# Small six-axis robot arm

**Who and why**
- Small workshops want one arm to load machines, assemble parts and polish.
- We build robots as a specialist and sell through dealers, who install and repair them with ordinary tools.
- Volume: 600 a year.
- Price: middle of the market. Cost matters, but not ahead of accuracy or sealing.

**Performance**
- Reach 700 mm, from the base axis to the wrist centre.
- Payload 7 kg, its centre of mass on the tool axis and up to 50 mm in front of the tool face.
- Every axis at least 200°/s; the three wrist axes at least 270°/s.
- The base turns at least 155° each way.
- Repeatability ±0.05 mm.

**Size and mass**
- The base stands within 320 mm wide by 400 mm deep, fixed cable socket included.
- At most 70 kg, so that two fitters can place it with a shop crane.

**Installation**
- Stands upright on a floor plate or table, on the customer's four M12 anchors.
- A separate cabinet, outside this project, runs from 220 V. The motors total 2.3 kW.
- The arm parts from the cabinet without tools.
- The arm's own cables stay inside it, where work can't snag them.

**Environment**
- Indoors, 0 to 40 °C, with polishing dust and splashed coolant: IP65.

**Safety and service**
- No axis drops when power fails.
- Positions survive a power cut and routine maintenance.
- ISO 10218-1, including provision for a mechanical stop on the base axis.
- A dealer can change any motor with hand tools.

# The design

## What 7 kg asks of each joint

The payload weighs 7 × 9.81 = 69 N. The upper arm is 320 mm long. From J3 the wrist centre lies 328 forward and 40 to the side, so √(328² + 40²) = 330 away. J2 stands 50 in front of the base axis: 50 + 320 + 330 = 700 mm.

The tool face lies 104 beyond the wrist centre and the load's centre 50 beyond that. Stretched out level, the load is 484 mm from J3 and 804 from J2.

- **J3:** 69 N × 0.484 m = 33 N m. The elbow, forearm and hand, estimated at 4, 4 and 2 kg, add about 18: **51 N m**.
- **J2:** 69 × 0.804 = 55 N m. The links (13, 4, 4 and 2 kg at about 0.15, 0.34, 0.56 and 0.70 m) add 68: **123 N m**.
- **J4 and J5:** with the hand bent square, 69 × 0.154 plus the hand's weight is about **12 N m**.

J3 is the tight joint, so anything added beyond it is expensive.

## Where the motors go

| Choice | Taken | Alternative | Why it loses |
|---|---|---|---|
| Reduction | strain wave units | planetary gearheads | 3 arcmin of play is 0.6 mm at 700 mm |
| J1 motor | beside the axis, through a spur pair | on the axis | it fills the centre, and the cables would have to cross the turning seam outside |
| J2 motor | on the axis, inside the arm's drum | below the drum, with a belt | only about 20 mm lies between drum and shoulder floor; the motor is 80 square |
| J3 motor | across the upper arm, with a belt | on the axis | 120 long behind this reducer, it would stand some 90 mm outside the cover |
| J6 motor | in the forearm: belt, cross shaft, mitre gears | in the hand | half the motor is 20 mm, but J5's reducer reaches to 17.5 from the hand's centreline; its cables would also cross J5 |

Shoulder, elbow and wrist each sit in a fork. The reducer's crossed roller bearing carries one side, and a stub in a ball bearing the other. J1, J4 and J6 have only their reducers' bearings. At full stretch J1's sees 123 + 294 N × 0.05 m = 138 N m of tilt and J4's about 39, before any acceleration; the units must be bought for that.

## Six drives

A drive is worth the lesser of what its reducer bears and what its motor gives after losses.

| Axis | Must hold, N m | Rated / peak, N m | Motor | Reducer | Speed |
|---|---|---|---|---|---|
| J1 | no weight | 137 / 333 | 750 W | size 32, 100:1, after 45/39 gears | 220°/s |
| J2 | 123 | 167 / 433 | 750 W | size 32, 100:1 | 270°/s |
| J3 | 51 | 52 / 107 | 400 W | size 20, 100:1, after a 26/30 belt | 375°/s |
| J4 | 12 | 22 / 43 | 200 W | size 17, 80:1, after a 26/20 belt | 308°/s |
| J5 | 12 | 17 / 43 | 100 W | size 17, 80:1 | 300°/s |
| J6 | none on axis | 7.8 / 23 | 100 W | size 14, 80:1 | 342°/s |

The fastest motor is J3's: 62.5 × 100 × 26/30 = 5,420 rpm, under the servos' 6,000.

The J1 pinion, 58.5 mm on its pitch circle, runs at 4,230 rpm, or 13 m/s. The pair therefore runs in oil, in a case under the base's deck. Its 0.12 mm of tooth play shrinks through the reducer to 0.12 / 33.75 / 100 × 700 = 0.025 mm at the wrist.

J5's reducer turns its housing round a fixed output, which makes its ratio 81. Its belt passes 43 / (81 × 0.7) / 0.0143 = 53 N at the peak. A preload of 70 N puts 35 N in each strand and leaves about 8 N in the slack one. Slotted motor plates set it.

## Links and covers

At J2's peak the upper arm's waist, a closed section with walls about 8 mm thick, sees less than 10 MPa; sand-cast A356-T6 bears about 60 in fatigue. There casting sets the walls, not strength. The forks' open cheeks are still to be worked out. The links are aluminium because iron would weigh 2.7 times as much, and J3 has 1 N m to spare. The base doesn't move, so it can be iron.

At 600 a year a die for each link is hard to repay, and the hollow shapes need cores anyway. Sand casting asks for 1° of draft, 2.5 mm of stock on machined faces, and cast faces set 1.5 mm or more behind the machined pads that a link runs between.

| Pieces | Material | Process |
|---|---|---|
| Base | grey iron | sand cast, machined, painted |
| Shoulder, upper arm, elbow housing, forearm, wrist body | A356, T6 | sand cast, machined, painted |
| Seven covers | ABS V0 | injection moulded |
| J1 gears | 42CrMo4 | turned from heat-treated bar, hobbed last |
| Stubs, seal tracks | stainless 420 | turned, hardened, ground |
| J1 cable tube, wrist shafts, sleeves, tool flange | C45 | turned; seal tracks hardened and ground |
| J1 tube liner, J4 cable tube | acetal | turned |
| Bearing cartridges, reducer pulleys | 6061-T6 | turned; pulley grooves milled |
| J1 motor adapter | 6061-T6 | laser-cut, milled |
| Motor plates | S235 | laser-cut, tapped |
| Brackets, cable clamp, bottom plate, J4 tube ring | DC01 | laser-cut, bent where needed, zinc plated |
| Connector and access plates | 5052-H32 | laser-cut, painted |
| Gaskets | closed-cell foam; NBR | laser-cut |
| Battery board | FR4 | circuit board |

The main bought parts are the servos with brakes and absolute encoders, reducers, belts, small pulleys, mitre gears, bearings, seals, fasteners and connectors.

## Cables through four turning joints

Ten motor cables and an earth lead rise through a 25 mm bore on J1. They cross J2 as one wide U in the right shoulder cover. Six cables and the earth cross J3 through a stub bored 42. Four cables and the earth go on through J4's 15 mm tube to a slack coil in the forearm. None crosses J5.

## Keeping dust in its place

Lip seals close the seams of J1 and J4 and the stub sides of J2, J3 and J5. The output sides of J2, J3, J5 and J6 rely on seals inside the bought reducers. O-rings close the reducer flanges, and gaskets the covers and plates. Stop collars on the covers leave a 1 mm gap for 1.5 mm foam, so a screw can't crush it.

## Building and repairing it

1. Fit J1's reducer from above, then its adapter and motor from below.
2. Add the shoulder, cable tube and liner.
3. Lower the upper arm into its fork and push it sideways onto its pilot. A pull dowel with a diamond nose goes in afterwards: it clocks the joint and leaves centring to the pilot.
4. Add the elbow, the drives of J3 and J4, and the forearm.
5. Build the hand on the bench and slide it in. Cartridge and stub centre it before J5's output is screwed.
6. Thread the harness, close the base, fill and zero. Paint a line across each belt's driven pulley and the part behind it, then fit the covers.

Two lithium cells feed the encoders of J1 to J3 through separate diodes, so one is changed while the other holds the positions. The encoders of J4 to J6 count their turns without a cell.

## Check against the brief

- **Reach 700 mm:** met, 700.
- **7 kg at 50 mm:** to be confirmed by weighing the links. J3 holds 51 of 52 N m by estimate, and links some 6 % heavier would use up the rest. They must then be lightened, or J3 given a larger reducer and a slower belt ratio, since its motor now gives only 54 N m.
- **Speeds:** met; the slowest axis does 220°/s, the slowest wrist axis 300°/s. To lift the load at full stretch, J3's motor needs (51 / 75 + 0.37) × 30/26 = 1.21 N m. That is 366 W at 200°/s, but 690 W at 375°/s, which a 400 W motor gives only in bursts. The 200°/s asked for lies within its continuous rating. J2's motor needs 123 / 70 = 1.76 N m, or 613 of its 750 W at 200°/s.
- **Base ±155°:** met, ±174°, without the optional stop. Its block stands at the rear and its dogs at the sides, so with it fitted a turn toward a dog's side ends after about 90° and misses the 155°. To keep both, the shoulder needs a lug for the dog at its front, which the model lacks.
- **±0.05 mm:** to be tested.
- **Base 320 × 400 mm:** met, 274 × 341 with the socket.
- **70 kg:** estimated at 55 kg; to be weighed.
- **M12 anchors:** met, four holes on 246 × 146.
- **220 V, 2.3 kW:** met; the six motors total 2,300 W.
- **Parting from the cabinet:** met, one latched connector.
- **Own cables inside:** met.
- **IP65, 0 to 40 °C:** to be tested. How warm J3's motor gets under its closed cover must be worked out first, as it may run at 1.21 of its 1.27 N m.
- **No drop, positions kept:** a brake and an absolute encoder on every axis, backed up by cells on J1 to J3 and needing none on J4 to J6; to be tested. A belt change keeps the positions too: J4 to J6 hold theirs with the couplings apart, and a belt that is a tooth out parts its painted lines by 3 mm or more.
- **ISO 10218-1:** the stop has its place, two M6 holes for a block, but its strength isn't shown. At full stretch and 220°/s links and load, about 9 kg m², bring it ½ × 9 × 3.84² = 66 J, and the fast-turning rotor, gears and wave generator roughly as much again; block, dogs and screws must be sized for both. No axis has a purpose-made hard stop as delivered, so the controller limits them all. The rest is to be assessed with the cabinet.
- **Motor changes:** met for J2 to J6, with the arm propped first, since each brake leaves with its motor. Missed for J1: its motor comes out from below, so a crane must first lift the arm off its anchors. To leave by the front it must first drop 37 mm, until its pinion is clear of the gear case, and then pass over the rim round the bottom plate. Only 5 mm lie under it, and that rim stands 4.5 mm higher than its lower end. The base therefore needs at least 42 mm more height and a gasketed opening of 80 × 167 mm, and the model has neither yet. Still to be worked out are how the base stays stiff round that opening, and where the oil plug 19 mm above it goes.
- **Price:** not costed; drives and castings must be priced at 600 a year.

Trade-offs, some still open:

- J3 twists its cables ±117° over less than 200 mm. Only loose, fine-strand cores bear that, and their life needs a test.
- Changing J4's belt means parting two cable couplings and an earth lead. That would also cut a backup to the encoders of J4 to J6, so these three count without one.
- All four belts are changed with the arm at zero, or a new one could go on at other teeth. The arm is propped there first, since no brake holds an axis whose belt is off. The motor's brake holds one pulley, and the other is turned until its painted line meets the one behind it. A tooth out parts the lines by 5 mm on J3 and J4, and by 3 mm on J5 and J6.
- The brakes of J3 to J6 hold through belts, so a broken belt leaves its axis without a brake. J3, J4 and J5 carry weight and can then fall. The manual therefore has the arm propped before anyone reaches under it. Before release a wear test must set the hours at which their belts are changed, and a risk assessment must settle whether these three need a second brake on the reducer's side of the belt. The model has none.
- J5's motion also turns J6, which the controller must correct.
- The tool face has six M4 on a 42 mm circle, not an ISO 9409 pattern, so many grippers need an adapter. Their air and signal lines run outside.
- The shoulder's thick ring should be X-rayed on the first casting.

design.py (build123d, millimetres) builds the pieces and their assembly, and ends with product, the parts list, where each made piece names the folder of its shop programs. Its other words: bodies: what moves as one, the first standing still; joins: how the copies of a body hold; joints: a tree, each at 0 in the pose drawn; couples: gears, screws, belts and cables; cables: drawn only; order: each copy with the way it comes from, and how far; show: about six seconds of the product at work; stands: false if it is held, hung or bolted down; mounted: what a wall, door or bench holds; carries: the load of its use; yearly: how many are made in a year; spec: the ratings, loads, sizes and flows of such a product; drives: what moves each axis; tools: tool points with their payload; tolerances: datums, sizes and fits that matter, by piece. Part 1 of 4:

FILE: design.py
"""Six-axis industrial arm: reach 700 mm, payload 7 kg. It faces -y; left is -x and right is +x."""
import math
from collections import defaultdict, namedtuple
from functools import cache

from build123d import *


UP, DOWN, RIGHT, LEFT, REAR, FRONT = (0, 0, 1), (0, 0, -1), (1, 0, 0), (-1, 0, 0), (0, 1, 0), (0, -1, 0)
STANDING, HANGING = (Align.CENTER, Align.CENTER, Align.MIN), (Align.CENTER, Align.CENTER, Align.MAX)

# ---------------------------------------------------------------- axes
J2_Y, J2_Z = -50, 407
UPPER_ARM = 320  # J2 to J3
J4_Y, J4_SEAM = 40, 88  # the forearm's axis and its turning seam, from J3
FOREARM = 240  # seam to J5
HAND = 104  # J5 to the tool face
POSE = {"J1": 0, "J2": 35, "J3": -10.5, "J4": 0, "J5": 42, "J6": 0}
RANGE = {"J1": (-174, 174), "J2": (-125, 85), "J3": (-60, 175), "J4": (-180, 180), "J5": (-120, 120), "J6": (-360, 360)}

# ---------------------------------------------------------------- shop sizes
STOCK = 2.5  # on machined faces of castings
FORK_RELIEF = 1.5  # a link runs between machined pads; the cast faces round them lie so much further back
DRAFT = math.tan(math.radians(1))
LEAD_IN = 0.5
SLIP, TIGHT, K6, G6 = 0.03, 0.02, 0.008, 0.02  # off or onto a shaft's diameter; a bearing is pressed onto k6, and slides on g6
SEAL_TIP = {12: 2, 35: 3, 50: 3.5, 80: 4.5, 120: 5.5, 165: 7}  # DIN 3760: a shaft's tip is so much smaller than its seal track
TAPER = 1.75  # such a tip's length for each mm of its rise, 30 degrees
DOWEL = {3: 10, 5: 16}  # ISO 2338, and their lengths
# Where a link slides sideways into its fork, a pull dowel goes in after it and comes out before it: diameter, length and depth of the reducer's hole
PULL_DOWEL, PULL_THREAD = {**dict.fromkeys(("J2", "J3"), (5, 20, 8)), "J5": (4, 20, 5)}, (3, 6)
# Its shank is tight in the casting and its diamond nose slides into the reducer: the castings, a land's width and the room under the nose
PULL_SEAT, DIAMOND_LAND, NOSE_ROOM = {"J2": "Shoulder-1", "J3": "Elbow housing-1", "J5": "Forearm-1"}, 1, 0.5
PULL_OVERSIZE = 0.008  # onto the shank's diameter: the middle of ISO 286 m6
MARK, MARK_RUN = 3, 10  # the zero marks are milled slots; a 3 mm blade goes into both at zero
GASKET, GASKET_GAP = 1, 0.8  # rubber under metal plates: as cut, and squeezed
FOAM, FOAM_GAP = 1.5, 1  # closed-cell foam under the covers
SEAL_GRIP = 0.2  # seals and caps are so much larger than their bores, which squeezes the 0.5 rubber skin on their steel by 20 %
STOP_COLLAR = {3: 5.2, 4: 6.4}  # round a cover's screws; it bottoms on the casting
POST = 10  # cast bosses for the covers' screws
CORE_PRINT = 30  # how far a hollow runs on past its mouth
PITCH = {3: 0.5, 4: 0.7, 5: 0.8, 6: 1, 8: 1, 10: 1}  # M8 and M10 are the plugs' fine threads
CLEAR = {3: 3.4, 4: 4.5, 5: 5.5, 6: 6.6}
HEAD = {3: (5.5, 2.5), 4: (7, 3), 5: (8.5, 4), 6: (10, 5)}  # ISO 4762: head and key

# ---------------------------------------------------------------- bought drives
# Depths run back from the output face. Bolt rings are (circle, count, thread).
Reducer = namedtuple("Reducer", "kind size ratio rated peak od flange ring body pilot front back out_d out_ring bore hub tail in_ring grams")
REDUCER = {
    "J1": Reducer("hollow", 32, 100, 137, 333, 147, (15, 25), (132, 12, 5), 115, 115, 3, 57.5, 97, (72, 12, 5), 36, 54, 64.5, (45, 6, 4), (3060, 900, 400)),
    "J2": Reducer("short heavy", 32, 100, 178, 433, 142, (13, 24), (132, 12, 5), 115, 115, 12, 42, 110, (100, 12, 5), 19, 36, 41, None, (1600, 1150, 350)),
    "J3": Reducer("hollow heavy", 20, 100, 52, 107, 95, (11, 19), (84, 12, 3), 74, 74, 3, 44.5, 62, (46, 8, 4), 21, 34, 50.5, (27.5, 6, 3), (938, 276, 120)),
    "J4": Reducer("hollow", 17, 80, 22, 43, 84, (13, 20), (74, 12, 3), 64, 64, 3, 48.5, 54, (40, 12, 3), 19, 32, 55.5, (25.5, 6, 3), (680, 200, 120)),
    "J5": Reducer("short", 17, 80, 22, 43, 80, (7, 14), (74, 12, 3), 65, 64, 6, 22.5, 61, (54, 12, 3), 8, 18, 21, None, (250, 150, 60)),
    "J6": Reducer("cup", 14, 80, 7.8, 23, 73, (28, 35), (64, 8, 3), 56, 50, 3, 37.5, 31, (23, 6, 4), 8, 16, 34, None, (330, 140, 50)),
}
# Lengths and grams: stator, brake, encoder; then the grams of rotor and oil seal. key: width and how far it stands out.
Servo = namedtuple("Servo", "torque frame flange pilot ring shaft reach key lengths grams")
SERVO = {
    750: Servo(2.39, 80, 8, 70, (90, 4, 6), 19, 35, (6, 2.5), (78, 30, 22), (1600, 550, 120, 630, 8)),
    400: Servo(1.27, 60, 6, 50, (70, 4, 4), 14, 30, (5, 2), (70, 28, 22), (900, 350, 90, 310)),
    200: Servo(0.64, 60, 6, 50, (70, 4, 4), 14, 30, (5, 2), (47, 28, 22), (560, 350, 90, 200)),
    100: Servo(0.32, 40, 5, 30, (46, 4, 4), 8, 25, (3, 1.2), (52, 24, 20), (330, 170, 50, 90)),
}
SERVO_NOSE, SERVO_KEY = 2.5, {servo.shaft: servo.key for servo in SERVO.values()}
KEY, KEY_LONG, KEY_OUT = 2, 8, 0.8  # DIN 6885 A, on the wrist's 8 mm shafts
SEAL_DRAG = {"J1": 0.67, "J3": 0.37, "J4": 0.25}  # N m that a hollow unit's own seals take at its input
UNIT_EFFICIENCY, MESH_EFFICIENCY = 0.7, 0.75  # of a whole reducer, and of its gear set without seals
PLUG, SOCKET = {"Large power plug": (22, 14, 14), "Small power plug": (14, 10, 12), "Encoder plug": (9, 10, 12)}, 5  # and the height of their sockets
LATCH = [(0, -3.5), (1.1, -3.5), (1.1, 4.8), (0.45, 4.8), (0.05, 4), (0.05, 3.55), (0.5, 3.55), (0.5, -2.5), (0, -2.5)]  # a plug's spring hook, seen from the side
BARB = [(0, 2), (0.45, 3), (0.45, 3.5), (0, 3.5)]  # on its socket
O_RING, EARTH_TAG, TAG_LEAD = 1.5, 0.8, (-9, 1.8, 2.6)  # where a lead ends in a tag's barrel
Belt = namedtuple("Belt", "pitch teeth driver driven preload")  # preload: N on the shafts, half of it in each strand
BELT = {"J3": Belt(5, 86, 30, 26, 120), "J4": Belt(5, 40, 20, 26, 70), "J5": Belt(3, 92, 30, 30, 70), "J6": Belt(3, 128, 30, 30, 50)}
BELT_WIDTH = 9
Tooth = namedtuple("Tooth", "land wide deep back tip")  # HTD: pitch line over the tips, a groove's round and depth, belt's back, tip radius
TOOTH, GROOVE_FLARE = {5: Tooth(0.57, 3.2, 2.2, 1.2, 0.5), 3: Tooth(0.38, 1.9, 1.3, 0.9, 0.3)}, 0.04
PULLEY_FACE, PULLEY_HUB, PLAIN_FACE = 11, 6, 13
DRIVEN_FACE, DRIVEN_HUB_D, DRIVEN_WEB, DRIVEN_PILOT = 12, 43, 2, 3  # pulleys on the reducers
Ring = namedtuple("Ring", "bore od width")
J2_BEARING, STUB_BEARING, SHAFT_BEARING = Ring(120, 136, 8), Ring(50, 65, 7), Ring(8, 22, 7)
J2_BEARING_GRIP, STUB_BEARING_GRIP = 0.08, 0.04  # the outer rings stay tight in aluminium up to 80 C; the inner rings float on their stubs
J1_SEAL, TUBE_SEAL, J2_SEAL, STUB_SEAL, J4_SEAL = Ring(165, 185, 10), Ring(35, 47, 7), Ring(120, 140, 8), Ring(50, 65, 6), Ring(80, 100, 7)
J5_SEAL, SHAFT_SEAL, MOTOR_SEAL = Ring(50, 62, 5), Ring(12, 24, 5), Ring(19, 35, 7)
J1_TRACK, J4_TRACK, TRACK_GRIP = Ring(155, J1_SEAL.bore, 10.5), Ring(72, J4_SEAL.bore, 8), 0.08  # hard rings under the lips at both turning seams
SHIM, END_WASHER = Ring(8, 14, 0.5), Ring(3.7, 11, 0.8)  # DIN 988 and ISO 7093
EARTH_WASHER, EARTH_LONG = Ring(4, 9, 1), 10  # DIN 6908: the conical spring washer that is captive on each earth screw and on the earth nut
EARTH_STUD, EARTH_NUT = (8, 1, 10), (7, 3.2)  # a weld stud's flange, its thickness and the length; ISO 4032 M4: key and height
Circlip = namedtuple("Circlip", "groove slot thick wide lug hole gap")
BORE_CLIP = Circlip(23, 1.1, 1, 2.5, 4.2, 2, 5.1)  # DIN 472 22 x 1: closed to enter its bore it leaves 13.2 clear, so it passes the shafts' collars
CAP = {"J2": (26, 4), "J4": (50, 5), "J6": (12, 4)}  # sealing caps over the holes that a driver goes through
SCREW_PLUG = {8: (12, 8, 4), 10: (14, 8, 5)}  # DIN 908: collar, thread length, key
PLATE, PLATE_SEAT = 5, 3  # the small motors' plates, and how deep their seats are cut

# ---------------------------------------------------------------- base
# Outlines are circles (a, b, radius), counter-clockwise, joined by their tangents; a negative radius is hollow.
BASE_TOP, BASE_FLANK, BASE_WALL, FLANK_BLEND = 242, 102, 6, 3
BASE_DOME = [(137, -STOCK), (136, 69), (133.5, 112), (129, 150), (121, 189), (109.5, 221), (99.5, BASE_TOP + STOCK)]
FOOT_X, FOOT_Y, FOOT_HIGH, FOOT_CORNER = 137, 86, 19, 13
ANCHOR_X, ANCHOR_Y, ANCHOR_D = 123, 73, 13.5
TAG_Y, TAG_Z = 32, (82.5, 136.5)  # rivet holes for a rating plate
FILL_PLUG, VENT_PLUG = (0, -131, 161), (-BASE_FLANK, 26, 214)
STOP_HOLES = [(side * 10, 102, 226) for side in (-1, 1)]  # ISO 10218-1: for a J1 stop block, which dogs on the shoulder's lugs meet
REAR_Y, REAR_Z = 167, 108
REAR_BOSS = [(50, -62, 12), (65.5 - 500, 0, 500), (50, 62, 12), (0, 76 - 400, 400), (-50, 62, 12), (500 - 65.5, 0, 500), (-50, -62, 12), (0, 400 - 76, 400)]
REAR_WINDOW, REAR_PLATE, PANEL_THICK = (96, 122), (122, 142), 6
REAR_SCREWS = [(x, z) for x in (-54, 54) for z in (-60, 0, 60)]
SPIGOT_TOP, J1_OUTPUT, DECK = 252.5, 256.5, 216
BOTTOM, BOTTOM_DEEP, BOTTOM_RIM, SHEET = [(0, -36, 97), (0, 36, 97)], 7.5, 12, 2
BOTTOM_SCREW_R = BOTTOM[1][2] - BOTTOM_RIM / 2
MODULE, PINION_TEETH, GEAR_TEETH, BACKLASH, GEAR_Z, GEAR_FACE, PINION_HUB = 1.5, 39, 45, 0.06, 165, 14, 10
J1_MOTOR_Y = -MODULE * (PINION_TEETH + GEAR_TEETH) / 2
GEAR_CASE, GEAR_CASE_WALL, GEAR_CASE_Z, ADAPTER = [(0, J1_MOTOR_Y, 35), (0, 0, 60)], 13, 154, 12
ADAPTER_OUTLINE = [(0, J1_MOTOR_Y, 52), (0, 0, 73)]
# The adapter's counterbores stay clear of the land on which the motor's flange seals the oil; the fill way passes between the front two
ADAPTER_FRONT_SCREWS = [(side * 15, -105) for side in (-1, 1)]
ADAPTER_SCREWS = ADAPTER_FRONT_SCREWS + [(side * x, y) for side in (-1, 1) for x, y in ((45, J1_MOTOR_Y), (66, -8), (40, 53))]
ADAPTER_DOWELS, BASE_EARTH = [(61, 26), (-61, 26)], (30, 78, GEAR_CASE_Z)
DOWEL_FLOAT = 0.5  # each way along x: the adapter's second dowel and the J1 output's sit in slots whose width is H7
DOWEL_SLOT = [(side * DOWEL_FLOAT, 0, 5 / 2) for side in (-1, 1)]
CONNECTOR, CONNECTOR_CUT, CONNECTOR_HOLES = (43, 113, 29), (35, 86), (32, 103)  # heavy-duty bulkhead housing, size 16B
BOARD, BOARD_X, BOARD_HOLES, STANDOFF, STANDOFF_STUD = (24, 76, 1.6), -34, 68, 8, 6
BOARD_SOCKETS = (-22, -10, 22)  # two cells in, backup line out
CELL, CELL_PAD, CELL_BRACKET_X, CELL_BRACKET_FOOT, CELL_BRACKET_HOLES = (14.5, 50), (1, 50, 5), 24, 20, 36
CELL_Z, CELL_SLOT = (14, 30), (4, 2.5)  # two ties go round each cell's girth, and through slots on both sides of its pad
CELL_TIES = [(y + stagger, z) for z, stagger in zip(CELL_Z, (-3.5, 3.5)) for y in (-14, 14)]

# ---------------------------------------------------------------- shoulder, in the base's frame
RING_R, RING_Z, RING_TOP, SHOULDER_FLOOR, SHOULDER_HUB = 100, 243, 267, 306, 266
SHOULDER_X, SHOULDER_RIM, SHOULDER_FORK = 93, 10, (-54, 60, 68)  # left cheek at the axis, both at their feet, right cheek at the axis
SHOULDER = [(J2_Y, J2_Z, 80), (-112, 296, -45), (-42, 283, 12), (44, 283, 12), (32, 323, 40)]
RIM_ROOT = 5  # the fillet inside the left cheek feeds its rim from the boss and the ring
SHOULDER_CROWN = [(J2_Y + 4, J2_Z, 62.5), (-150.5, 281, -100), (-42, 310, 6), (32, 314, 10), (36.5, 325, 20.5)]
APRON = [(-110, 235, 5), (110, 235, 5), (110, 263, 5), (70, 285, -15), (50, 296, 4), (-48, 296, 4), (-68, 285, -15), (-110, 263, 5)]  # blend from ring to fork
SHOULDER_SCREWS = [(-80.5, 475.5, 114), (-121.5, 384.5, 197), (-46, 277.5, 234), (48, 277.5, 306), (16, 442.5, 28)]  # y, z, outward
ACCESS_D, ACCESS_PLATE_D, ACCESS_RING = 82, 98, (91, 6, 3)
J1_TUBE, J1_TUBE_HEAD, J1_TUBE_FLANGE, J1_TUBE_RING = Ring(30, TUBE_SEAL.bore, 128), 48, (62, 4), (55, 4, 3)
J1_LINER, J1_LINER_HEAD = Ring(25, 29.5, J1_TUBE.width + 4), (34, 8)  # acetal; it stands out below the steel
J2_OUTPUT, J2_STUB_X, J2_STUB_RING, J2_STUB_BORE, J2_STUB_PILOT, STUB_FLANGE = -57, 78, (132, 8, 4), 112, 122, 5
J2_WEB, J2_WEB_D, J2_WEB_BORE = J2_OUTPUT - 10, 114, 86  # the left cheek's face under the output screws
CLAMP, CLAMP_HOLES = (34, 15.5, 10), 50  # saddle over the harness: wide, high, long
CLAMP_PAD = (28, 10, 3)  # on the saddle and on its bar; each gives 0.35 to the cables
ARM_CLAMP = (36, 256)
# A bracket reaches into the cable way. Its two ties end J1's twist and begin the J2 loop, for the earth leads too
LOOP_BOSS_X, LOOP_SCREW_Y, LOOP_SCREW_Z, LOOP_EAR, LOOP_TONGUE, LOOP_TIES, LOOP_SLOT = 77, -28, (305, 319), 12, 33, (49, 56), (3, 13)
SHOULDER_EARTH = (LOOP_BOSS_X, 46, 330)
CABLE_D, EARTH_D, CABLE_PITCH, CABLE_WAY, CABLE_WAY_Z = 5, 3.5, 5.2, (78, 18), 288
HARNESS_Z = CABLE_WAY_Z + 1  # the harness's middle on the bracket

# ---------------------------------------------------------------- upper arm: z from J2 to J3, y to the rear
DRUM_R, DRUM_X, DRUM_STEP, J2_MOTOR_X = 80, (-52, 50), -41, -2
J2_NECK, J2_NECK_D, J2_BOSS_D = DRUM_X[1] + 4.5, 146, 2 * DRUM_R + 3  # the drum runs between the machined faces of the shoulder's neck and boss
ARM_X, ARM_WALL, ARM_FORK, ARM_PAD, CROTCH_Z, CROTCH_X, CROTCH_RUN = 95, 6, 57.5, 100, 218, 33, 52
ARM = [(0, UPPER_ARM, 57), (-155, 176, -150), (22, 167, 26), (60, 167, 26), (-214, 198, 300)]
ARM_CROWN = [(3, UPPER_ARM + 3, 42.5), (-138.5, 168, -150), (40.5, 178, 22), (49, 178, 22), (-230, 205, 300)]
ARM_SCREWS = [(-50, 336.5, 162), (-19.5, 252, 210), (5, 155, 214), (77, 155, 326), (76, 252, 11), (41.5, 352.5, 38)]
# z, the spine's half width and the bevel beside it, front, half width, y at the widest, rear, fullness
WAIST = [(5, 31, 0.5, -77, 43, 0, 76, 0.75), (32, 27, 1, -75, 42, 3, 74, 0.55), (60, 16, 2.5, -66, 43, 9, 73, 0.45), (90, 14, 3.5, -47, 49, 18, 74, 0.45),
         (118, 16, 3.5, -31, 61, 29, 79, 0.5), (145, 20, 3, -20, 81, 36, 85, 0.65), (175, 25, 2, -15, 92, 38, 90, 0.95),
         (205, 33, 0.8, -14, 92, 37, 89, 1), (235, 44, 0.4, -16, 90, 33, 82, 1)]
WAIST_BLEND = 15  # into the cheeks
PEG, PEG_LEAN, LUG, LUG_HOLES = (0, -51.5, 118.5), 20, (32, 16), 16  # the peg's top; the shoulder's lugs have the same outline
LUG_X, LUG_Z = 110, 258
J3_OUTPUT, J3_STUB_X, J3_STUB_RING, J3_STUB_BORE, J3_STUB_PILOT = -54, 70, (75, 6, 4), 42, 66
J3_MOTOR_X, J3_MOTOR_Y, J3_PLATE_THICK, J3_WINDOW, SLOT_TRAVEL = -87, 41, 4, (62, 65), 1.5
J3_PLATE = [(-24.5, -25, 5), (24.5, -25, 5), (35.5, 12, 5), (35.5, 16, 5), (24, 43, 5), (-24, 43, 5), (-35.5, 16, 5), (-35.5, 12, 5)]
J3_SLOTS = [(-35.5, 14), (35.5, 14), (-24, 41), (24, 41)]
J3_SHELF = 48  # its edge above the motor's axis; the plate's seat runs out over it
MOTOR_PAD, MOTOR_TIES = (76, 32, 1.5), (34, 42)  # the harness is tied under the J2 motor on a mat that keeps its heat off
ARM_EARTH = (ARM_X, 2, 238)
# Two couplings part the cables to J4, J5 and J6 for a change of the J4 belt. They are tied to a tongue of the arm's clamp bar,
# and have three rows of poles, so that each passes the J3 stub with its latch
COUPLING, COUPLING_Z, COUPLING_LONG, TONGUE_WIDE = {"Power": (27, 15), "Encoder": (20, 9)}, 186, 25, 12

# ---------------------------------------------------------------- elbow housing: origin on J3, z along the forearm, y to its top
ELBOW_R, ELBOW_X, BARREL_R, ELBOW_WALL, ELBOW_HUB, SEAM_GAP, TAIL_Z = 50, 56, 55, 5, -46, 0.5, -52
HUB_STEP = (47, 53)  # the hub ends in a smaller ring: its radius, and where it begins
# z, half width, bottom, y at the widest, top, fullness below and above (0.55 is round)
BARREL = [(TAIL_Z - STOCK, 49, -45, 12, 70, 0.9, 0.7), (-28, 50.5, -45, 16, 77, 0.9, 0.64),
          (0, 52, -44, 21, 83, 0.9, 0.58), (28, 52.5, -38, 28, 88, 0.88, 0.55),
          (52, 53, -26, 34, 91, 0.76, 0.55), (72, 54, -17, 38, 93.5, 0.59, 0.55), (J4_SEAM + 2, BARREL_R, -15, J4_Y, 95, 0.55, 0.55)]
TAIL = [(22.5, -18, 25), (6, 25, 42), (-6, 25, 42), (-22.5, -18, 25)]
TAIL_CROWN = [(20, -17, 16), (14, 20, 22), (-14, 20, 22), (-20, -17, 16)]
TAIL_SCREWS = [(37.5, -33, 315), (25, 57.5, 60), (-25, 57.5, 120), (-37.5, -33, 225)]
ELBOW_PLUG = (51.5, J4_Y, 58)
ZERO_RIB_Z, ZERO_RIB_END = 3, 9  # from the seam, on both its sides: the middle of the ribs at the J4 zero mark, and where the forearm's milled face begins
J4_OUTPUT, J4_MOTOR_X, J4_MOTOR_Z = 90, -7, 11  # the motor lies to the left, and the harness from J3 is tied to its right side
J4_PLATE_THICK, J4_SLOTS, J4_MOTOR_PAD, J4_MOTOR_TIE = 4, [(-24, 37), (36, 28)], (1.5, 22, 36), -48
BRACKET_THICK, BRACKET_LONG, BRACKET_HOLE, ELBOW_BOSS_Z, ELBOW_TIE_Z = 1.5, 45, 8, -22, -38  # the tie brackets on both sides of J4
ELBOW_EARTHS = [(side * 15, 53, ELBOW_BOSS_Z) for side in (1, -1)]  # the lead from the upper arm, and the one to the forearm
ELBOW_DATUM = 20  # this bore carries the J3 axis from one set-up to the next
J4_PLATE = [(-25, -25, 5), (25, -25, 5), (35, 14, -5), (36, 26, 6), (36, 30, 6), (14, 36, -6), (-11, 35, -5), (-24, 39, 6)]

# ---------------------------------------------------------------- forearm: origin at the seam
FOREARM_X, FOREARM_WALL, FOREARM_FORK, FOREARM_PAD, FOREARM_CROTCH, FOREARM_HUB, NOSE_R = 55, 5, 41, 72, 179, 11, 48.5
BELLY = [(-2, 55, 55), (14, 56.5, 55.5), (30, 64, 56), (50, 80, 57), (80, 102, 58), (120, 116, 58.5), (170, 120, 58.5), (230, 120, 58.5), (295, 120, 58.5)]  # z, half axes
BEVEL_Z, RAMP_Z, RAMP_BLEND = 162, 144, 20
SIDE = [(0, FOREARM, NOSE_R), (1500 - 50.5, 160, 1500), (120 - 49.3, 98, 120), (-15, 49, 22), (15, 49, 22), (49.3 - 120, 98, 120), (50.5 - 1500, 160, 1500)]
SIDE_CROWN = [(0, 236, 30.5), (566, 170, 600), (118.7, 105, 150), (-7, 51, 16), (7, 51, 16), (-118.7, 105, 150), (-566, 170, 600)]
SIDE_SCREWS = [(0, 284, 90), (-44.5, 213, 177), (-44.5, 118, 184), (-31, 45, 205), (31, 45, 335), (44.5, 118, 356), (44.5, 213, 3)]
MOTOR_WINDOW = (45, 45, 171)  # wide, from, to
WRIST_PLATE, WRIST_SLOTS = [(-29, -16, 6), (29, -16, 6), (29, 16, 6), (-29, 16, 6)], [(x, y) for x in (-28, 28) for y in (-10, 10)]
J4_TUBE, J4_TUBE_HEAD, J4_TUBE_RING = Ring(15, 18, 82), 32, Ring(24, 46.5, 1)
FOREARM_BRACKET, FOREARM_TIE_X, FOREARM_EARTH = (FOREARM_X, 19.5, 60), 15, (-FOREARM_X, -28, 60)
CAP_LEDGE = (47, 2)  # under the J4 sealing cap
WRIST_BELT_X = 70.5

# ---------------------------------------------------------------- wrist: origin where its axes meet, z to the tool
WRIST_X, WRIST_DRUM_R, WRIST_R, WRIST_TOP = 39.5, 43, 28, 54
WRIST_PLUGS = {"fill": ((6, -24.5, -2), FRONT), "vent": ((6, 24.5, -2), REAR)}  # the vent plug comes out for greasing
J5_OUTPUT, J6_OUTPUT = -40, 89
CARTRIDGE_D, CARTRIDGE_DEEP, CARTRIDGE_FLANGE, CARTRIDGE_RING, CARTRIDGE_Z = 34, 19.5, (48, 4), (41, 4, 3), 44
BORE_WINDOW = [(0, 0, 8), (0, 23.5, 8)]  # it blunts the edges where the J6 cartridge's bore breaks through the floor of the J5 pilot
WRIST_STUB_RING, WRIST_STUB_END, SHOULDER_LIP, LIP_BORE = (41, 6, 3), 57.5, 2, 19
SLEEVE = {"short": 3.5, "long": 14.5}  # between the inner rings of a shaft's two bearings; a short one also backs each mitre gear
SHAFT_ENDS, COLLAR = (13.5, 18), (SHAFT_SEAL.bore, 9)  # a shaft beyond its inner and its outer bearing; the collar is the seal's track
SEAL_NECK, CIRCLIP_ROOM, DRAW = 30, 3, 0.5  # a hub stands out by DRAW over its shaft, so that the end screw clamps it
MITRE_MODULE, MITRE_TEETH, MITRE_SPAN = 1.25, 24, (12.5, 22.5)  # the hub's back is the mounting distance
TOOL_D, TOOL_THICK, TOOL_RING, TOOL_CENTRE = 53, 13, (42, 6, 4), 8

# ---------------------------------------------------------------- covers
Cover = namedtuple("Cover", "rim crown skirt deep wall screws thread")
COVER = {
    "shoulder": Cover(SHOULDER, SHOULDER_CROWN, 6, 40, 3, SHOULDER_SCREWS, 4),
    "elbow": Cover(ARM, ARM_CROWN, 12, 34, 3, ARM_SCREWS, 4),
    "forearm": Cover(SIDE, SIDE_CROWN, 4, 25.5, 2.5, SIDE_SCREWS, 3),
    "tail": Cover(TAIL, TAIL_CROWN, 4, 37, 2.5, TAIL_SCREWS, 3),
}
COVER_SEAT = 3  # under the screw heads


# ================================================================ geometry
def frame(at, way, turn=0):
    """A place whose z points along way."""
    return Plane(at, x_dir=REAR if way[0] else RIGHT, z_dir=way).location * Rot(0, 0, turn)


def shifted(at, way, by):
    return tuple(a + w * by for a, w in zip(at, way))


def polar(r, angle):
    return r * math.cos(math.radians(angle)), r * math.sin(math.radians(angle))


def bolt_ring(ring, at=(0, 0, 0), way=UP):
    """The points of a bolt ring, half a pitch off the frame's x axis."""
    return [tuple((frame(at, way) * Pos(polar(ring[0] / 2, (k + 0.5) * 360 / ring[1]))).position) for k in range(ring[1])]


def arcs_of(circles, grow=0):
    """Start, middle, end and signed radius of each arc of an outline."""
    circles = [(a, b, max(r + grow, 0.5) if r > 0 else r + grow) for a, b, r in circles]
    normals = [math.degrees(math.atan2(q[1] - p[1], q[0] - p[0]) - math.acos((p[2] - q[2]) / math.dist(p[:2], q[:2])))
               for p, q in zip(circles, circles[1:] + circles[:1])]
    arcs = []
    for (a, b, r), first, last in zip(circles, normals[-1:] + normals, normals):
        sweep = (last - first) % 360 if r > 0 else -((first - last) % 360)
        arcs.append((*((a + u, b + v) for u, v in (polar(r, first + part * sweep) for part in (0, 0.5, 1))), r))
    return arcs


def outline(circles, grow=0):
    arcs, edges = arcs_of(circles, grow), []
    for arc, following in zip(arcs, arcs[1:] + arcs[:1]):
        edges += [Edge.make_three_point_arc(*arc[:3]), Edge.make_line(arc[2], following[0])]
    return Face(Wire(edges))


def oblong(wide, high, r):
    return [(x * (wide / 2 - r), y * (high / 2 - r), r) for x, y in ((1, -1), (1, 1), (-1, 1), (-1, -1))]


def drafted(circles, half):
    """An outline in y and z, run out to x = -half and half with draft from the parting at x = 0."""
    return Solid.make_loft([(Plane.YZ.offset(x) * outline(circles, (half - STOCK - abs(x)) * DRAFT)).outer_wire() for x in (-half, 0, half)], ruled=True)


def prism(face, plane, start, end):
    return Solid.extrude(plane.offset(start) * face, plane.z_dir * (end - start))


def polygon(points, r=0):
    face = Face(Wire.make_polygon(points))
    return face.fillet_2d(r, face.vertices()) if r else face


def turned(profile, at=(0, 0, 0), way=UP):
    """A profile of (radius, height), revolved about way."""
    return frame(at, way) * Solid.revolve(Plane.XZ * polygon(profile), 360, Axis.Z)


def rod(d, start, end, at=(0, 0, 0), way=UP):
    return frame(shifted(at, way, start), way) * Solid.make_cylinder(d / 2, end - start)


def block(x, y, z):
    return Pos(x[0], y[0], z[0]) * Solid.make_box(x[1] - x[0], y[1] - y[0], z[1] - z[0])


def hexagon(key, start, end):
    return prism(polygon([polar(key / math.sqrt(3), 60 * k) for k in range(6)]), Plane.XY, start, end)


def cut(*shapes):
    add(list(shapes), mode=Mode.SUBTRACT)


def pitch_radius(pitch, teeth):
    return pitch * teeth / (2 * math.pi)


def belt_run(belt):
    """Distance between the axes, and the slope of the straight runs in radians."""
    r1, r2 = pitch_radius(belt.pitch, belt.driver), pitch_radius(belt.pitch, belt.driven)
    slope = 0
    for _ in range(6):
        centres = (belt.pitch * belt.teeth - math.pi * (r1 + r2) - 2 * slope * (r1 - r2)) / (2 * math.cos(slope))
        slope = math.asin((r1 - r2) / centres)
    return centres, slope


# ================================================================ machined features; "way" points out of the metal
Facing = namedtuple("Facing", "name at way spigot", defaults=[None])  # all beyond the plane goes, but for a spigot (d, high)
Seat = namedtuple("Seat", "name at way d deep fit", defaults=[False])  # a fit is H7 and has a lead-in
BackFace = namedtuple("BackFace", "name at way d deep")  # a spot face on the far side of a wall
Pocket = namedtuple("Pocket", "name plane way circles deep")
Holes = namedtuple("Holes", "name points way d deep kind", defaults=["drilled"])  # drilled, tapped, reamed or sunk
Mark = namedtuple("Mark", "name at way out deep")  # a zero mark: its round end, and the way it runs out


def pilot_hole(holes):
    """Diameter and depth that are drilled before tapping or reaming."""
    if holes.kind == "tapped":
        return holes.d - PITCH[holes.d], holes.deep + 2 * PITCH[holes.d]
    return round(holes.d - 0.2, 1), holes.deep + 1


def cutters(feature):
    f = feature
    if isinstance(f, Facing):
        if not f.spigot:
            return [rod(900, 0, 30, f.at, f.way)]
        r, high = f.spigot[0] / 2, f.spigot[1]
        return [turned([(0, high), (r - LEAD_IN, high), (r, high - LEAD_IN), (r, 0), (200, 0), (200, 30), (0, 30)], f.at, f.way)]
    if isinstance(f, Seat):
        r, lead = f.d / 2, LEAD_IN * f.fit
        mouth = [(r, -lead), (r + lead, 0), (0, 0)] if f.fit else [(r, 0), (0, 0)]
        return [turned([(0, -f.deep), (r, -f.deep), *mouth], f.at, f.way)]
    if isinstance(f, BackFace):
        return [rod(f.d, 0, f.deep, f.at, f.way)]
    if isinstance(f, Pocket):
        return [Solid.extrude(f.plane * outline(f.circles), Vector(f.way) * f.deep)]
    if isinstance(f, Mark):
        return [prism(outline([(0, 0, MARK / 2), (MARK_RUN, 0, MARK / 2)]), Plane(f.at, x_dir=f.out, z_dir=f.way), -f.deep, 0)]
    r = f.d / 2
    profile = [(0, 0), (r, 0), (r, -f.deep), (0, -f.deep)]
    if f.kind in ("tapped", "reamed"):
        core, end = pilot_hole(f)[0] / 2, pilot_hole(f)[1]
        profile[3:] = [(core, -f.deep), (core, -end), (0, -end - core * math.tan(math.radians(20)))]
    return [turned(profile, point, f.way) for point in f.points]


def machine(features):
    cut(*(tool for feature in features.values() for tool in cutters(feature)))


def by_name(*features):
    return {feature.name: feature for feature in features}


def tapped_ring(name, ring, at, way, deep):
    return Holes(name, bolt_ring(ring, at, way), way, ring[2], deep, "tapped")


def clear_ring(name, ring, at, way, deep):
    return Holes(name, bolt_ring(ring, at, way), way, CLEAR[ring[2]], deep)


def dowel_size(joint):
    """Diameter, length, and depth in the reducer's output."""
    d = 5 if REDUCER[joint].size >= 20 else 3
    return PULL_DOWEL.get(joint, (d, DOWEL[d], DOWEL[d] / 2))


def output_dowel(joint, at, way, deep):
    """One dowel between a reducer's output screws clocks the link"""
    point = (frame(at, way) * Pos(REDUCER[joint].out_ring[0] / 2, 0)).position
    return Holes(f"{joint} dowel", [tuple(point)], way, dowel_size(joint)[0] - TIGHT / 2 * (joint in PULL_DOWEL), deep, "reamed")


def cover_faces(half, cover, deep):
    """Both cheeks of a fork: the gasket face and the cover's threads."""
    for side, way in (("left", LEFT), ("right", RIGHT)):
        yield Facing(f"{side} face", (half * way[0], 0, 0), way)
        yield Holes(f"{side} cover screws", [(half * way[0], y, z) for y, z, _ in cover.screws], way, cover.thread, deep, "tapped")


def clamp_screws(x, y, z):
    return Holes("clamp screws", [(x, y + side * CLAMP_HOLES / 2, z) for side in (-1, 1)], RIGHT, 4, 10.5, "tapped")


R1, R2, R3, R4, R5, R6 = REDUCER.values()
J1_SEAT, J2_SEAT, J3_SEAT = J1_OUTPUT - R1.flange[1], J2_OUTPUT + R2.flange[1], J3_OUTPUT - R3.flange[0]
J4_SEAT, J5_SEAT = J4_OUTPUT - R4.flange[1], J5_OUTPUT + R5.flange[1]
J5_SEAL_X = FOREARM_X - STUB_BEARING.width - J5_SEAL.width - 0.5
J3_MOTOR_Z = UPPER_ARM - math.sqrt(belt_run(BELT["J3"])[0] ** 2 - J3_MOTOR_Y ** 2)
J4_MOTOR_Y = J4_Y - math.sqrt(belt_run(BELT["J4"])[0] ** 2 - J4_MOTOR_X ** 2)
J4_PLATE_SCREWS = [(J4_MOTOR_X + x, J4_MOTOR_Y + y, J4_MOTOR_Z + J4_PLATE_THICK) for x, y in J4_SLOTS]
J5_MOTOR_Z, J6_MOTOR_Z = FOREARM - belt_run(BELT["J5"])[0], FOREARM - belt_run(BELT["J6"])[0]
PEG_WAY = (0, *polar(1, 180 - PEG_LEAN))
ELBOW_FACE = J4_SEAM - SEAM_GAP
BOTTOM_SCREWS = [(side * BOTTOM_SCREW_R, 0) for side in (-1, 1)]
BOTTOM_SCREWS += [(x, side * (BOTTOM[1][1] + y)) for side in (-1, 1) for x, y in (polar(BOTTOM_SCREW_R, 36 * k) for k in range(6))]
HARNESS = ((CABLE_PITCH + CABLE_D) / 2, 2 * CABLE_PITCH + CABLE_D / 2)  # half its thickness and width
ELBOW_BRACKET = (0, J4_Y + HARNESS[0] + BRACKET_THICK / 2, ELBOW_BOSS_Z)
LOOP_SCREWS = [(LOOP_BOSS_X, LOOP_SCREW_Y, z) for z in LOOP_SCREW_Z]


def on_j1(z):
    return 0, 0, z


def on_j2(x):
    return x, J2_Y, J2_Z


def on_j3(x):
    return x, 0, UPPER_ARM


def on_j4(z):
    return 0, J4_Y, z


def on_j5(x):
    return x, 0, FOREARM


BASE_FEATURES = by_name(
    Facing("sole", on_j1(0), DOWN),
    Pocket("bottom plate recess", Plane.XY.offset(BOTTOM_DEEP), DOWN, BOTTOM, BOTTOM_DEEP),
    Pocket("gear case face", Plane.XY.offset(GEAR_CASE_Z), DOWN, [(a, b, r + 2) for a, b, r in ADAPTER_OUTLINE], 4),
    Holes("anchor holes", [(x * ANCHOR_X, y * ANCHOR_Y, 0) for x in (-1, 1) for y in (-1, 1)], DOWN, ANCHOR_D, FOOT_HIGH + 2),
    Holes("foot dowels", [(x * ANCHOR_X, 0, 0) for x in (-1, 1)], DOWN, 8, FOOT_HIGH + 2, "reamed"),
    Holes("bottom screws", [(x, y, BOTTOM_DEEP) for x, y in BOTTOM_SCREWS], DOWN, 4, 12, "tapped"),
    Holes("adapter screws", [(x, y, GEAR_CASE_Z) for x, y in ADAPTER_SCREWS], DOWN, 5, 12, "tapped"),
    Holes("adapter dowels", [(x, y, GEAR_CASE_Z) for x, y in ADAPTER_DOWELS], DOWN, 5 - TIGHT / 2, 10, "reamed"),
    Holes("earth pad", [shifted(BASE_EARTH, DOWN, 3)], DOWN, 16, 3, "sunk"),
    Holes("earth screw", [BASE_EARTH], DOWN, 4, 10.5, "tapped"),
    Facing("seal spigot", on_j1(BASE_TOP), UP, (J1_TRACK.bore + TRACK_GRIP, SPIGOT_TOP - BASE_TOP)),
    Mark("J1 mark", (0, RING_R - 1, BASE_TOP), UP, REAR, 5),
    Seat("reducer flange room", on_j1(SPIGOT_TOP), UP, R1.od + 1, SPIGOT_TOP - J1_SEAT),
    Seat("reducer pilot", on_j1(J1_SEAT), UP, R1.pilot, J1_SEAT - DECK + 1, True),
    tapped_ring("reducer screws", R1.ring, on_j1(J1_SEAT), UP, 11.5),
    Facing("rear face", (0, REAR_Y, REAR_Z), REAR),
    Holes("rear screws", [(x, REAR_Y, REAR_Z + z) for x, z in REAR_SCREWS], REAR, 4, 10, "tapped"),
    Holes("stop faces", [shifted(at, REAR, 9) for at in STOP_HOLES], REAR, 14, 9, "sunk"),
    Holes("stop screws", STOP_HOLES, REAR, 6, 14, "tapped"),
    Holes("fill plug face", [shifted(FILL_PLUG, FRONT, 3)], FRONT, 15, 3, "sunk"),
    Holes("fill plug", [FILL_PLUG], FRONT, 10, 11, "tapped"),
    Holes("fill way", [FILL_PLUG], FRONT, 6, 36),
    Holes("vent plug face", [VENT_PLUG], LEFT, 15, 3, "sunk"),
    Holes("vent plug", [shifted(VENT_PLUG, LEFT, -3)], LEFT, 10, 11, "tapped"),
    Holes("vent way", [VENT_PLUG], LEFT, 6, 51),
    Holes("rating plate holes", [(BASE_FLANK, y * TAG_Y, z) for y in (-1, 1) for z in TAG_Z], RIGHT, 2.5, 4),
)
SHOULDER_FEATURES = by_name(
    Facing("underside", on_j1(RING_Z), DOWN),
    Seat("seal bore", on_j1(RING_Z), DOWN, J1_SEAL.od, J1_SEAL.width, True),
    Seat("reducer room", on_j1(RING_Z + J1_SEAL.width), DOWN, J1_SEAL.bore + 5, 1),
    Mark("J1 mark", (0, RING_R - 1, RING_Z), DOWN, REAR, 5),
    Mark("J2 mark", (SHOULDER_FORK[0] - 6.5, J2_Y - DRUM_R - 1, J2_Z), FRONT, RIGHT, 3.5),
    Seat("output pilot", on_j1(J1_OUTPUT - 2.5), DOWN, R1.out_d, 2.5, True),
    Seat("tube bore", on_j1(J1_OUTPUT), DOWN, J1_TUBE_HEAD, 13, True),
    BackFace("hub face", on_j1(SHOULDER_HUB), UP, ACCESS_D, 4),
    clear_ring("J1 output screws", R1.out_ring, on_j1(J1_OUTPUT), DOWN, 13),
    Pocket("J1 dowel slot", Plane((R1.out_ring[0] / 2, 0, SHOULDER_HUB + 0.5)), DOWN, DOWEL_SLOT, SHOULDER_HUB + 0.5 - J1_OUTPUT),
    tapped_ring("tube screws", J1_TUBE_RING, on_j1(J1_OUTPUT), DOWN, 11),
    Seat("access recess", on_j1(SHOULDER_FLOOR), UP, ACCESS_PLATE_D + 1, SHEET + GASKET_GAP),
    tapped_ring("access screws", ACCESS_RING, on_j1(SHOULDER_FLOOR - SHEET - GASKET_GAP), UP, 7.5),
    Facing("left lug", (-LUG_X, 0, 0), LEFT),
    Facing("right lug", (LUG_X, 0, 0), RIGHT),
    *(Holes(f"{side} lug holes", [(way[0] * LUG_X, y * LUG_HOLES / 2, LUG_Z) for y in (-1, 1)], way, 5, 9, "tapped")
      for side, way in (("left", LEFT), ("right", RIGHT))),
    *(Pocket(f"{side} face", Plane.YZ.offset(way[0] * SHOULDER_X), way, [(-125, 280, 12), (70, 280, 12), (70, 485, 12), (-125, 485, 12)], 5)
      for side, way in (("left", LEFT), ("right", RIGHT))),
    *(f for f in cover_faces(SHOULDER_X, COVER["shoulder"], 10) if isinstance(f, Holes)),
    BackFace("web face", on_j2(J2_WEB), LEFT, J2_WEB_D, 3),
    Seat("left fork face", on_j2(SHOULDER_FORK[0] + 3), RIGHT, J2_BOSS_D + 4, 3),
    BackFace("right fork face", on_j2(J2_NECK), LEFT, J2_NECK_D + 4, 3),
    Seat("J2 output pilot", on_j2(SHOULDER_FORK[0]), RIGHT, R2.out_d, SHOULDER_FORK[0] - J2_OUTPUT, True),
    clear_ring("J2 output screws", R2.out_ring, on_j2(J2_WEB), LEFT, 14),
    output_dowel("J2", on_j2(J2_WEB), LEFT, 14),
    Seat("stub flange room", on_j2(SHOULDER_X), RIGHT, J2_STUB_RING[0] + 8, SHOULDER_X - J2_STUB_X),
    Seat("stub bore", on_j2(J2_STUB_X), RIGHT, J2_STUB_PILOT, 25, True),
    tapped_ring("stub screws", J2_STUB_RING, on_j2(J2_STUB_X), RIGHT, 9),
    Holes("boss pads", [shifted(at, RIGHT, 3) for at in (*LOOP_SCREWS, SHOULDER_EARTH)], RIGHT, 15, 3, "sunk"),
    Holes("bracket screws", LOOP_SCREWS, RIGHT, 4, 10.5, "tapped"),
    Holes("earth screw", [SHOULDER_EARTH], RIGHT, 4, 10.5, "tapped"),
)

ARM_FEATURES = by_name(
    *cover_faces(ARM_X, COVER["elbow"], 10),
    Seat("left drum face", (DRUM_X[0] - 3, 0, 0), LEFT, 2 * DRUM_R + 2, 3),
    Seat("J2 flange room", (DRUM_X[0], 0, 0), LEFT, R2.od + 1, J2_SEAT - DRUM_X[0]),
    Seat("J2 reducer pilot", (J2_SEAT, 0, 0), LEFT, R2.pilot, R2.back - R2.flange[1] + 1, True),
    Seat("J2 motor pilot", (J2_MOTOR_X, 0, 0), RIGHT, SERVO[750].pilot, 16, True),
    Mark("J2 mark", (DRUM_X[0], 3 - DRUM_R, 0), LEFT, FRONT, 6),
    tapped_ring("J2 reducer screws", R2.ring, (J2_SEAT, 0, 0), LEFT, 15.5),
    tapped_ring("J2 motor screws", SERVO[750].ring, (J2_OUTPUT + R2.back + 1, 0, 0), LEFT, 17),
    Seat("J3 flange room", on_j3(-ARM_X), LEFT, R3.od + 0.5, ARM_X + J3_SEAT),
    Seat("J3 reducer pilot", on_j3(J3_SEAT), LEFT, R3.body, 9, True),
    tapped_ring("J3 reducer screws", R3.ring, on_j3(J3_SEAT), LEFT, 9),
    BackFace("left fork pad", on_j3(-ARM_FORK), RIGHT, ARM_PAD + 4, 3),
    Seat("right fork pad", on_j3(ARM_FORK - 3), LEFT, ARM_PAD + 4, 3),
    Pocket("motor plate seat", Plane.YZ.offset(J3_MOTOR_X), LEFT, [(J3_MOTOR_Y + a, J3_MOTOR_Z + b, r + SLOT_TRAVEL) for a, b, r in J3_PLATE],
           ARM_X + J3_MOTOR_X),
    Pocket("motor window", Plane.YZ.offset(J3_MOTOR_X + 9), LEFT, [(J3_MOTOR_Y + a, J3_MOTOR_Z + b, r) for a, b, r in oblong(*J3_WINDOW, 5.5)], 12),
    Holes("motor plate screws", [(J3_MOTOR_X, J3_MOTOR_Y + a, J3_MOTOR_Z + b) for a, b in J3_SLOTS], LEFT, 4, 10, "tapped"),
    Seat("right drum face", (DRUM_X[1] + 3, 0, 0), RIGHT, 2 * DRUM_R + 2, 3),
    Seat("J2 seal bore", (DRUM_X[1], 0, 0), RIGHT, J2_SEAL.od, J2_SEAL.width + 1, True),
    Seat("J2 bearing bore", (DRUM_X[1] - J2_SEAL.width - 1, 0, 0), RIGHT, J2_BEARING.od - J2_BEARING_GRIP, J2_BEARING.width + 1, True),
    Seat("J2 bearing relief", (DRUM_X[1] - 18, 0, 0), RIGHT, J2_BEARING.od - 5, 7),
    Seat("J2 motor face", (J2_MOTOR_X + 3, 0, 0), RIGHT, 112, 3),
    Seat("J3 stub face", on_j3(J3_STUB_X + 3), RIGHT, J3_STUB_RING[0] + 14, 3),
    Seat("J3 stub bore", on_j3(J3_STUB_X), RIGHT, J3_STUB_PILOT, 16, True),
    tapped_ring("J3 stub screws", J3_STUB_RING, on_j3(J3_STUB_X), RIGHT, 14),
    clamp_screws(ARM_X, *ARM_CLAMP),
    Holes("earth screw", [ARM_EARTH], RIGHT, 4, 10.5, "tapped"),
    Mark("J3 mark", (ARM_FORK + 6.5, 0, UPPER_ARM + ARM[0][2] + 1), UP, LEFT, 2.5),
    Holes("peg holes", [shifted(PEG, (0, PEG_WAY[2], -PEG_WAY[1]), side * LUG_HOLES / 2) for side in (-1, 1)], PEG_WAY, 6, 10, "tapped"),
)
ELBOW_FEATURES = by_name(
    Facing("left face", (-ELBOW_X, 0, 0), LEFT),
    Seat("J3 output pilot", (-ELBOW_X, 0, 0), LEFT, R3.out_d, ELBOW_X + J3_OUTPUT, True),
    clear_ring("J3 output screws", R3.out_ring, (J3_OUTPUT, 0, 0), LEFT, 13),
    output_dowel("J3", (J3_OUTPUT, 0, 0), LEFT, 13),
    Facing("right face", (ELBOW_X, 0, 0), RIGHT),
    Seat("bearing bore", (ELBOW_X, 0, 0), RIGHT, STUB_BEARING.od - STUB_BEARING_GRIP, 14, True),
    Seat("bearing relief", (ELBOW_X - 14, 0, 0), RIGHT, STUB_BEARING.od - 5, 6),
    Holes("datum bore", [(ELBOW_HUB + STOCK, 0, 0)], RIGHT, ELBOW_DATUM, 16, "reamed"),
    Mark("J3 mark", (ELBOW_X, HUB_STEP[0] - 0.5, 0), RIGHT, REAR, 5),
    Holes("J3 output screw heads", bolt_ring(R3.out_ring, (ELBOW_HUB + 4, 0, 0), RIGHT), RIGHT, 8, 4, "sunk"),
    Holes("plug face", [shifted(ELBOW_PLUG, RIGHT, 4.5)], RIGHT, 15, 4.5, "sunk"),
    Holes("plug", [ELBOW_PLUG], RIGHT, 10, 11, "tapped"),
    Facing("seam", on_j4(ELBOW_FACE), UP),
    Mark("J4 mark", (BARREL_R, J4_Y, ELBOW_FACE), UP, RIGHT, 7),
    Seat("seal bore", on_j4(ELBOW_FACE), UP, J4_SEAL.od, J4_SEAL.width, True),
    Seat("reducer flange room", on_j4(ELBOW_FACE - J4_SEAL.width), UP, R4.od + 1, ELBOW_FACE - J4_SEAL.width - J4_SEAT),
    Seat("reducer pilot", on_j4(J4_SEAT), UP, R4.pilot, 22, True),
    tapped_ring("reducer screws", R4.ring, on_j4(J4_SEAT), UP, 11),
    # from the plug, past the reducer's flange, to the output bearing and the seal's lip
    Holes("grease way", [(R4.od / 2 - 0.5, J4_Y, ELBOW_FACE - J4_SEAL.width)], UP, 5, ELBOW_FACE - J4_SEAL.width - ELBOW_PLUG[2], "sunk"),
    Facing("tail face", (0, 0, TAIL_Z), DOWN),
    Holes("tail screws", [(x, y, TAIL_Z) for x, y, _ in TAIL_SCREWS], DOWN, 3, 7.5, "tapped"),
    Holes("motor plate pads", [shifted(at, DOWN, PLATE_SEAT) for at in J4_PLATE_SCREWS], DOWN, 16, PLATE_SEAT, "sunk"),
    Holes("motor plate screws", J4_PLATE_SCREWS, DOWN, 5, 11.5, "tapped"),
    Holes("boss pads", [shifted(at, DOWN, 3) for at in (shifted(ELBOW_BRACKET, REAR, BRACKET_HOLE), *ELBOW_EARTHS)], DOWN, 10, 3, "sunk"),
    Holes("bracket screw", [shifted(ELBOW_BRACKET, REAR, BRACKET_HOLE)], DOWN, 4, 10.5, "tapped"),
    Holes("earth screws", ELBOW_EARTHS, DOWN, 4, 10.5, "tapped"),
)
FOREARM_FEATURES = by_name(
    *(f for f in cover_faces(FOREARM_X, COVER["forearm"], 7.5) if f.name != "right face"),
    Pocket("right face", Plane.YZ.offset(FOREARM_X), RIGHT, [(y, z + 150 + ZERO_RIB_END, r) for y, z, r in oblong(150, 300, 5)], 5),
    Facing("seal spigot", (0, 0, SEAM_GAP), DOWN, (J4_TRACK.bore + TRACK_GRIP, J4_SEAL.width + SEAM_GAP)),
    Mark("J4 mark", (BARREL_R, 0, SEAM_GAP), DOWN, RIGHT, 7),
    Seat("reducer room", (0, 0, -J4_SEAL.width), DOWN, R4.body + 2, J4_SEAL.width - 0.5),
    Seat("output pilot", (0, 0, -0.5), DOWN, R4.out_d, J4_OUTPUT - J4_SEAM + 0.5, True),
    Seat("tube bore", (0, 0, J4_OUTPUT - J4_SEAM), DOWN, J4_TUBE_HEAD, 12, True),
    BackFace("hub face", (0, 0, FOREARM_HUB), UP, 48, 4),
    clear_ring("J4 output screws", R4.out_ring, (0, 0, J4_OUTPUT - J4_SEAM), DOWN, 12),
    output_dowel("J4", (0, 0, J4_OUTPUT - J4_SEAM), DOWN, 12),
    Seat("cap bore", (0, 0, FOREARM_CROTCH), UP, *CAP["J4"], True),  # the driver's way to the J4 output screws, behind the wrist
    Seat("cap ledge", (0, 0, FOREARM_CROTCH - CAP["J4"][1]), UP, CAP_LEDGE[0], CAP_LEDGE[1] + 1),
    Seat("bearing bore", on_j5(FOREARM_X), RIGHT, STUB_BEARING.od - STUB_BEARING_GRIP, STUB_BEARING.width, True),
    Seat("seal bore", on_j5(FOREARM_X - STUB_BEARING.width), RIGHT, J5_SEAL.od, J5_SEAL.width + 0.5, True),
    Seat("seal ledge", on_j5(J5_SEAL_X), RIGHT, J5_SEAL.od - 5, J5_SEAL_X - FOREARM_FORK + 1),
    BackFace("fork pad", on_j5(FOREARM_FORK), LEFT, FOREARM_PAD + 4, 3),
    Mark("J5 mark", (-FOREARM_FORK - 6.5, NOSE_R + 1, FOREARM), REAR, RIGHT, 2.5),
    Seat("J5 output face", on_j5(J5_OUTPUT + 3), RIGHT, R5.out_d + 3, 3),
    Seat("cartridge bore", on_j5(-FOREARM_X), LEFT, CARTRIDGE_D, 19, True),
    Holes("J5 output screw heads", bolt_ring(R5.out_ring, on_j5(-FOREARM_X), LEFT), LEFT, 6, 5, "sunk"),
    clear_ring("J5 output screws", R5.out_ring, on_j5(-FOREARM_X + 5), LEFT, 14),
    output_dowel("J5", on_j5(-FOREARM_X), LEFT, 19),
    tapped_ring("cartridge screws", CARTRIDGE_RING, on_j5(-FOREARM_X), LEFT, 7.5),
    *(Pocket(f"{joint} plate seat", Plane.YZ.offset(way[0] * (FOREARM_X - PLATE_SEAT)), way,
             [(a, z + b, r + SLOT_TRAVEL) for a, b, r in WRIST_PLATE], PLATE_SEAT)
      for joint, way, z in (("J5", LEFT, J5_MOTOR_Z), ("J6", RIGHT, J6_MOTOR_Z))),
    Holes("J5 plate screws", [(PLATE_SEAT - FOREARM_X, y, J5_MOTOR_Z + z) for y, z in WRIST_SLOTS], LEFT, 4, 10, "tapped"),
    Holes("J6 plate screws", [(FOREARM_X - PLATE_SEAT, y, J6_MOTOR_Z + z) for y, z in WRIST_SLOTS], RIGHT, 4, 10, "tapped"),
    Holes("bracket screw", [shifted(FOREARM_BRACKET, REAR, BRACKET_HOLE)], RIGHT, 4, 12, "tapped"),
    Holes("earth screw", [FOREARM_EARTH], LEFT, 4, 12, "tapped"),
)
WRIST_FEATURES = by_name(
    Facing("left face", (-WRIST_X, 0, 0), LEFT),
    Seat("J5 flange room", (-WRIST_X, 0, 0), LEFT, R5.od + 0.6, WRIST_X + J5_SEAT),
    Seat("J5 reducer pilot", (J5_SEAT, 0, 0), LEFT, R5.pilot, R5.back - R5.flange[1] + 1, True),
    Pocket("bore window", Plane.YZ.offset(STOCK - CARTRIDGE_D / 2), LEFT, BORE_WINDOW, STOCK),
    tapped_ring("J5 reducer screws", R5.ring, (J5_SEAT, 0, 0), LEFT, 8),
    Facing("right face", (WRIST_X, 0, 0), RIGHT),
    Seat("stub bore", (WRIST_X, 0, 0), RIGHT, CARTRIDGE_D, 15, True),
    tapped_ring("stub screws", WRIST_STUB_RING, (WRIST_X, 0, 0), RIGHT, 7.5),
    Facing("J6 face", (0, 0, WRIST_TOP), UP),
    Seat("J6 reducer pilot", (0, 0, WRIST_TOP), UP, R6.pilot, WRIST_TOP - CARTRIDGE_Z, True),
    Seat("cartridge bore", (0, 0, CARTRIDGE_Z), UP, CARTRIDGE_D, 36, True),
    tapped_ring("J6 reducer screws", R6.ring, (0, 0, WRIST_TOP), UP, 8),
    tapped_ring("cartridge screws", CARTRIDGE_RING, (0, 0, CARTRIDGE_Z), UP, 7),
    *(Holes(f"{name} plug face", [shifted(at, way, 6)], way, 13, 6, "sunk") for name, (at, way) in WRIST_PLUGS.items()),
    *(Holes(f"{name} plug", [at], way, 8, 10, "tapped") for name, (at, way) in WRIST_PLUGS.items()),
    Mark("J5 mark", (-WRIST_X, WRIST_DRUM_R + 0.5, 0), LEFT, REAR, 5),
    Mark("J6 mark", (0, R6.od / 2, WRIST_TOP), UP, REAR, 5),
)


# ================================================================ cast links: skin, less the cored room, then machined
def casting(skin, room, features):
    with BuildPart() as link:
        add(skin)
        cut(room)
        machine(features)
    return link.part


def blended(body, boss, r):
    """Two solids joined with a fillet where they meet."""
    both = body + boss
    return both.fillet(r, new_edges(body, boss, combined=both))


def lug(at, way, high, turn=0):
    """An obround boss whose top lies at the point."""
    apart = (LUG[0] - LUG[1]) / 2
    ends = [(-apart, 0, LUG[1] / 2), (apart, 0, LUG[1] / 2)]
    return frame(at, way, turn) * Solid.make_loft([(Pos(0, 0, z) * outline(ends, grow)).outer_wire() for z, grow in ((-high, 0.6), (-1, 0), (0, -1))],
                                                  ruled=True)


def dome(wall):
    points = [(r - wall, z) for r, z in BASE_DOME]
    with BuildPart() as body:
        with BuildSketch(Plane.YZ):
            with BuildLine():
                Spline(*points)
                Polyline(points[-1], (0, points[-1][1]), (0, points[0][1]), points[0])
            make_face()
        revolve(axis=Axis.Z)
        Box(2 * (BASE_FLANK - wall), 400, 600, mode=Mode.INTERSECT)
        if not wall:
            fillet(body.faces().filter_by(Axis.X).edges().filter_by(GeomType.LINE, reverse=True), FLANK_BLEND)
    return body.part


@cache
def base_skin():
    drop = [(0, FILL_PLUG[2], 10), (0, FILL_PLUG[2] + 17, 3)]
    teardrop = Solid.make_loft([(Plane.XZ.offset(y) * outline(drop, grow)).outer_wire() for y, grow in ((118, 4), (132, 0))], ruled=True)
    with BuildPart() as skin:
        add(blended(dome(0), Pos(0, 0, REAR_Z) * prism(outline(REAR_BOSS), Plane.XZ, -REAR_Y - STOCK, -80), 5))
        add(teardrop - Pos(0, -132, FILL_PLUG[2] + 8) * Rot(-22, 0, 0) * block((-20, 20), (-20, 0), (0, 30)))
        add(rod(J1_TRACK.bore + 2 * STOCK, BASE_TOP, SPIGOT_TOP + STOCK))
        for way in (-1, 1):  # feet, blended into the flanks
            root, tip = BASE_FLANK - 4, FOOT_X - FOOT_CORNER
            plan = [(root, 6 - FOOT_Y, 7), (tip, FOOT_CORNER - FOOT_Y, FOOT_CORNER), (tip, FOOT_Y - FOOT_CORNER, FOOT_CORNER), (root, FOOT_Y - 6, 7)]
            section = [(root, -STOCK), (FOOT_X + 1, -STOCK), (FOOT_X + 1, FOOT_HIGH - 0.5),
                       (BASE_FLANK + 4, FOOT_HIGH), (BASE_FLANK + 1, FOOT_HIGH + 1.5), (root, FOOT_HIGH + 14)]
            add(Rot(0, 0, 90 - 90 * way) * (prism(outline(plan), Plane.XY, -10, 40) & prism(polygon(section), Plane.XZ, -100, 100)))
    return skin.part
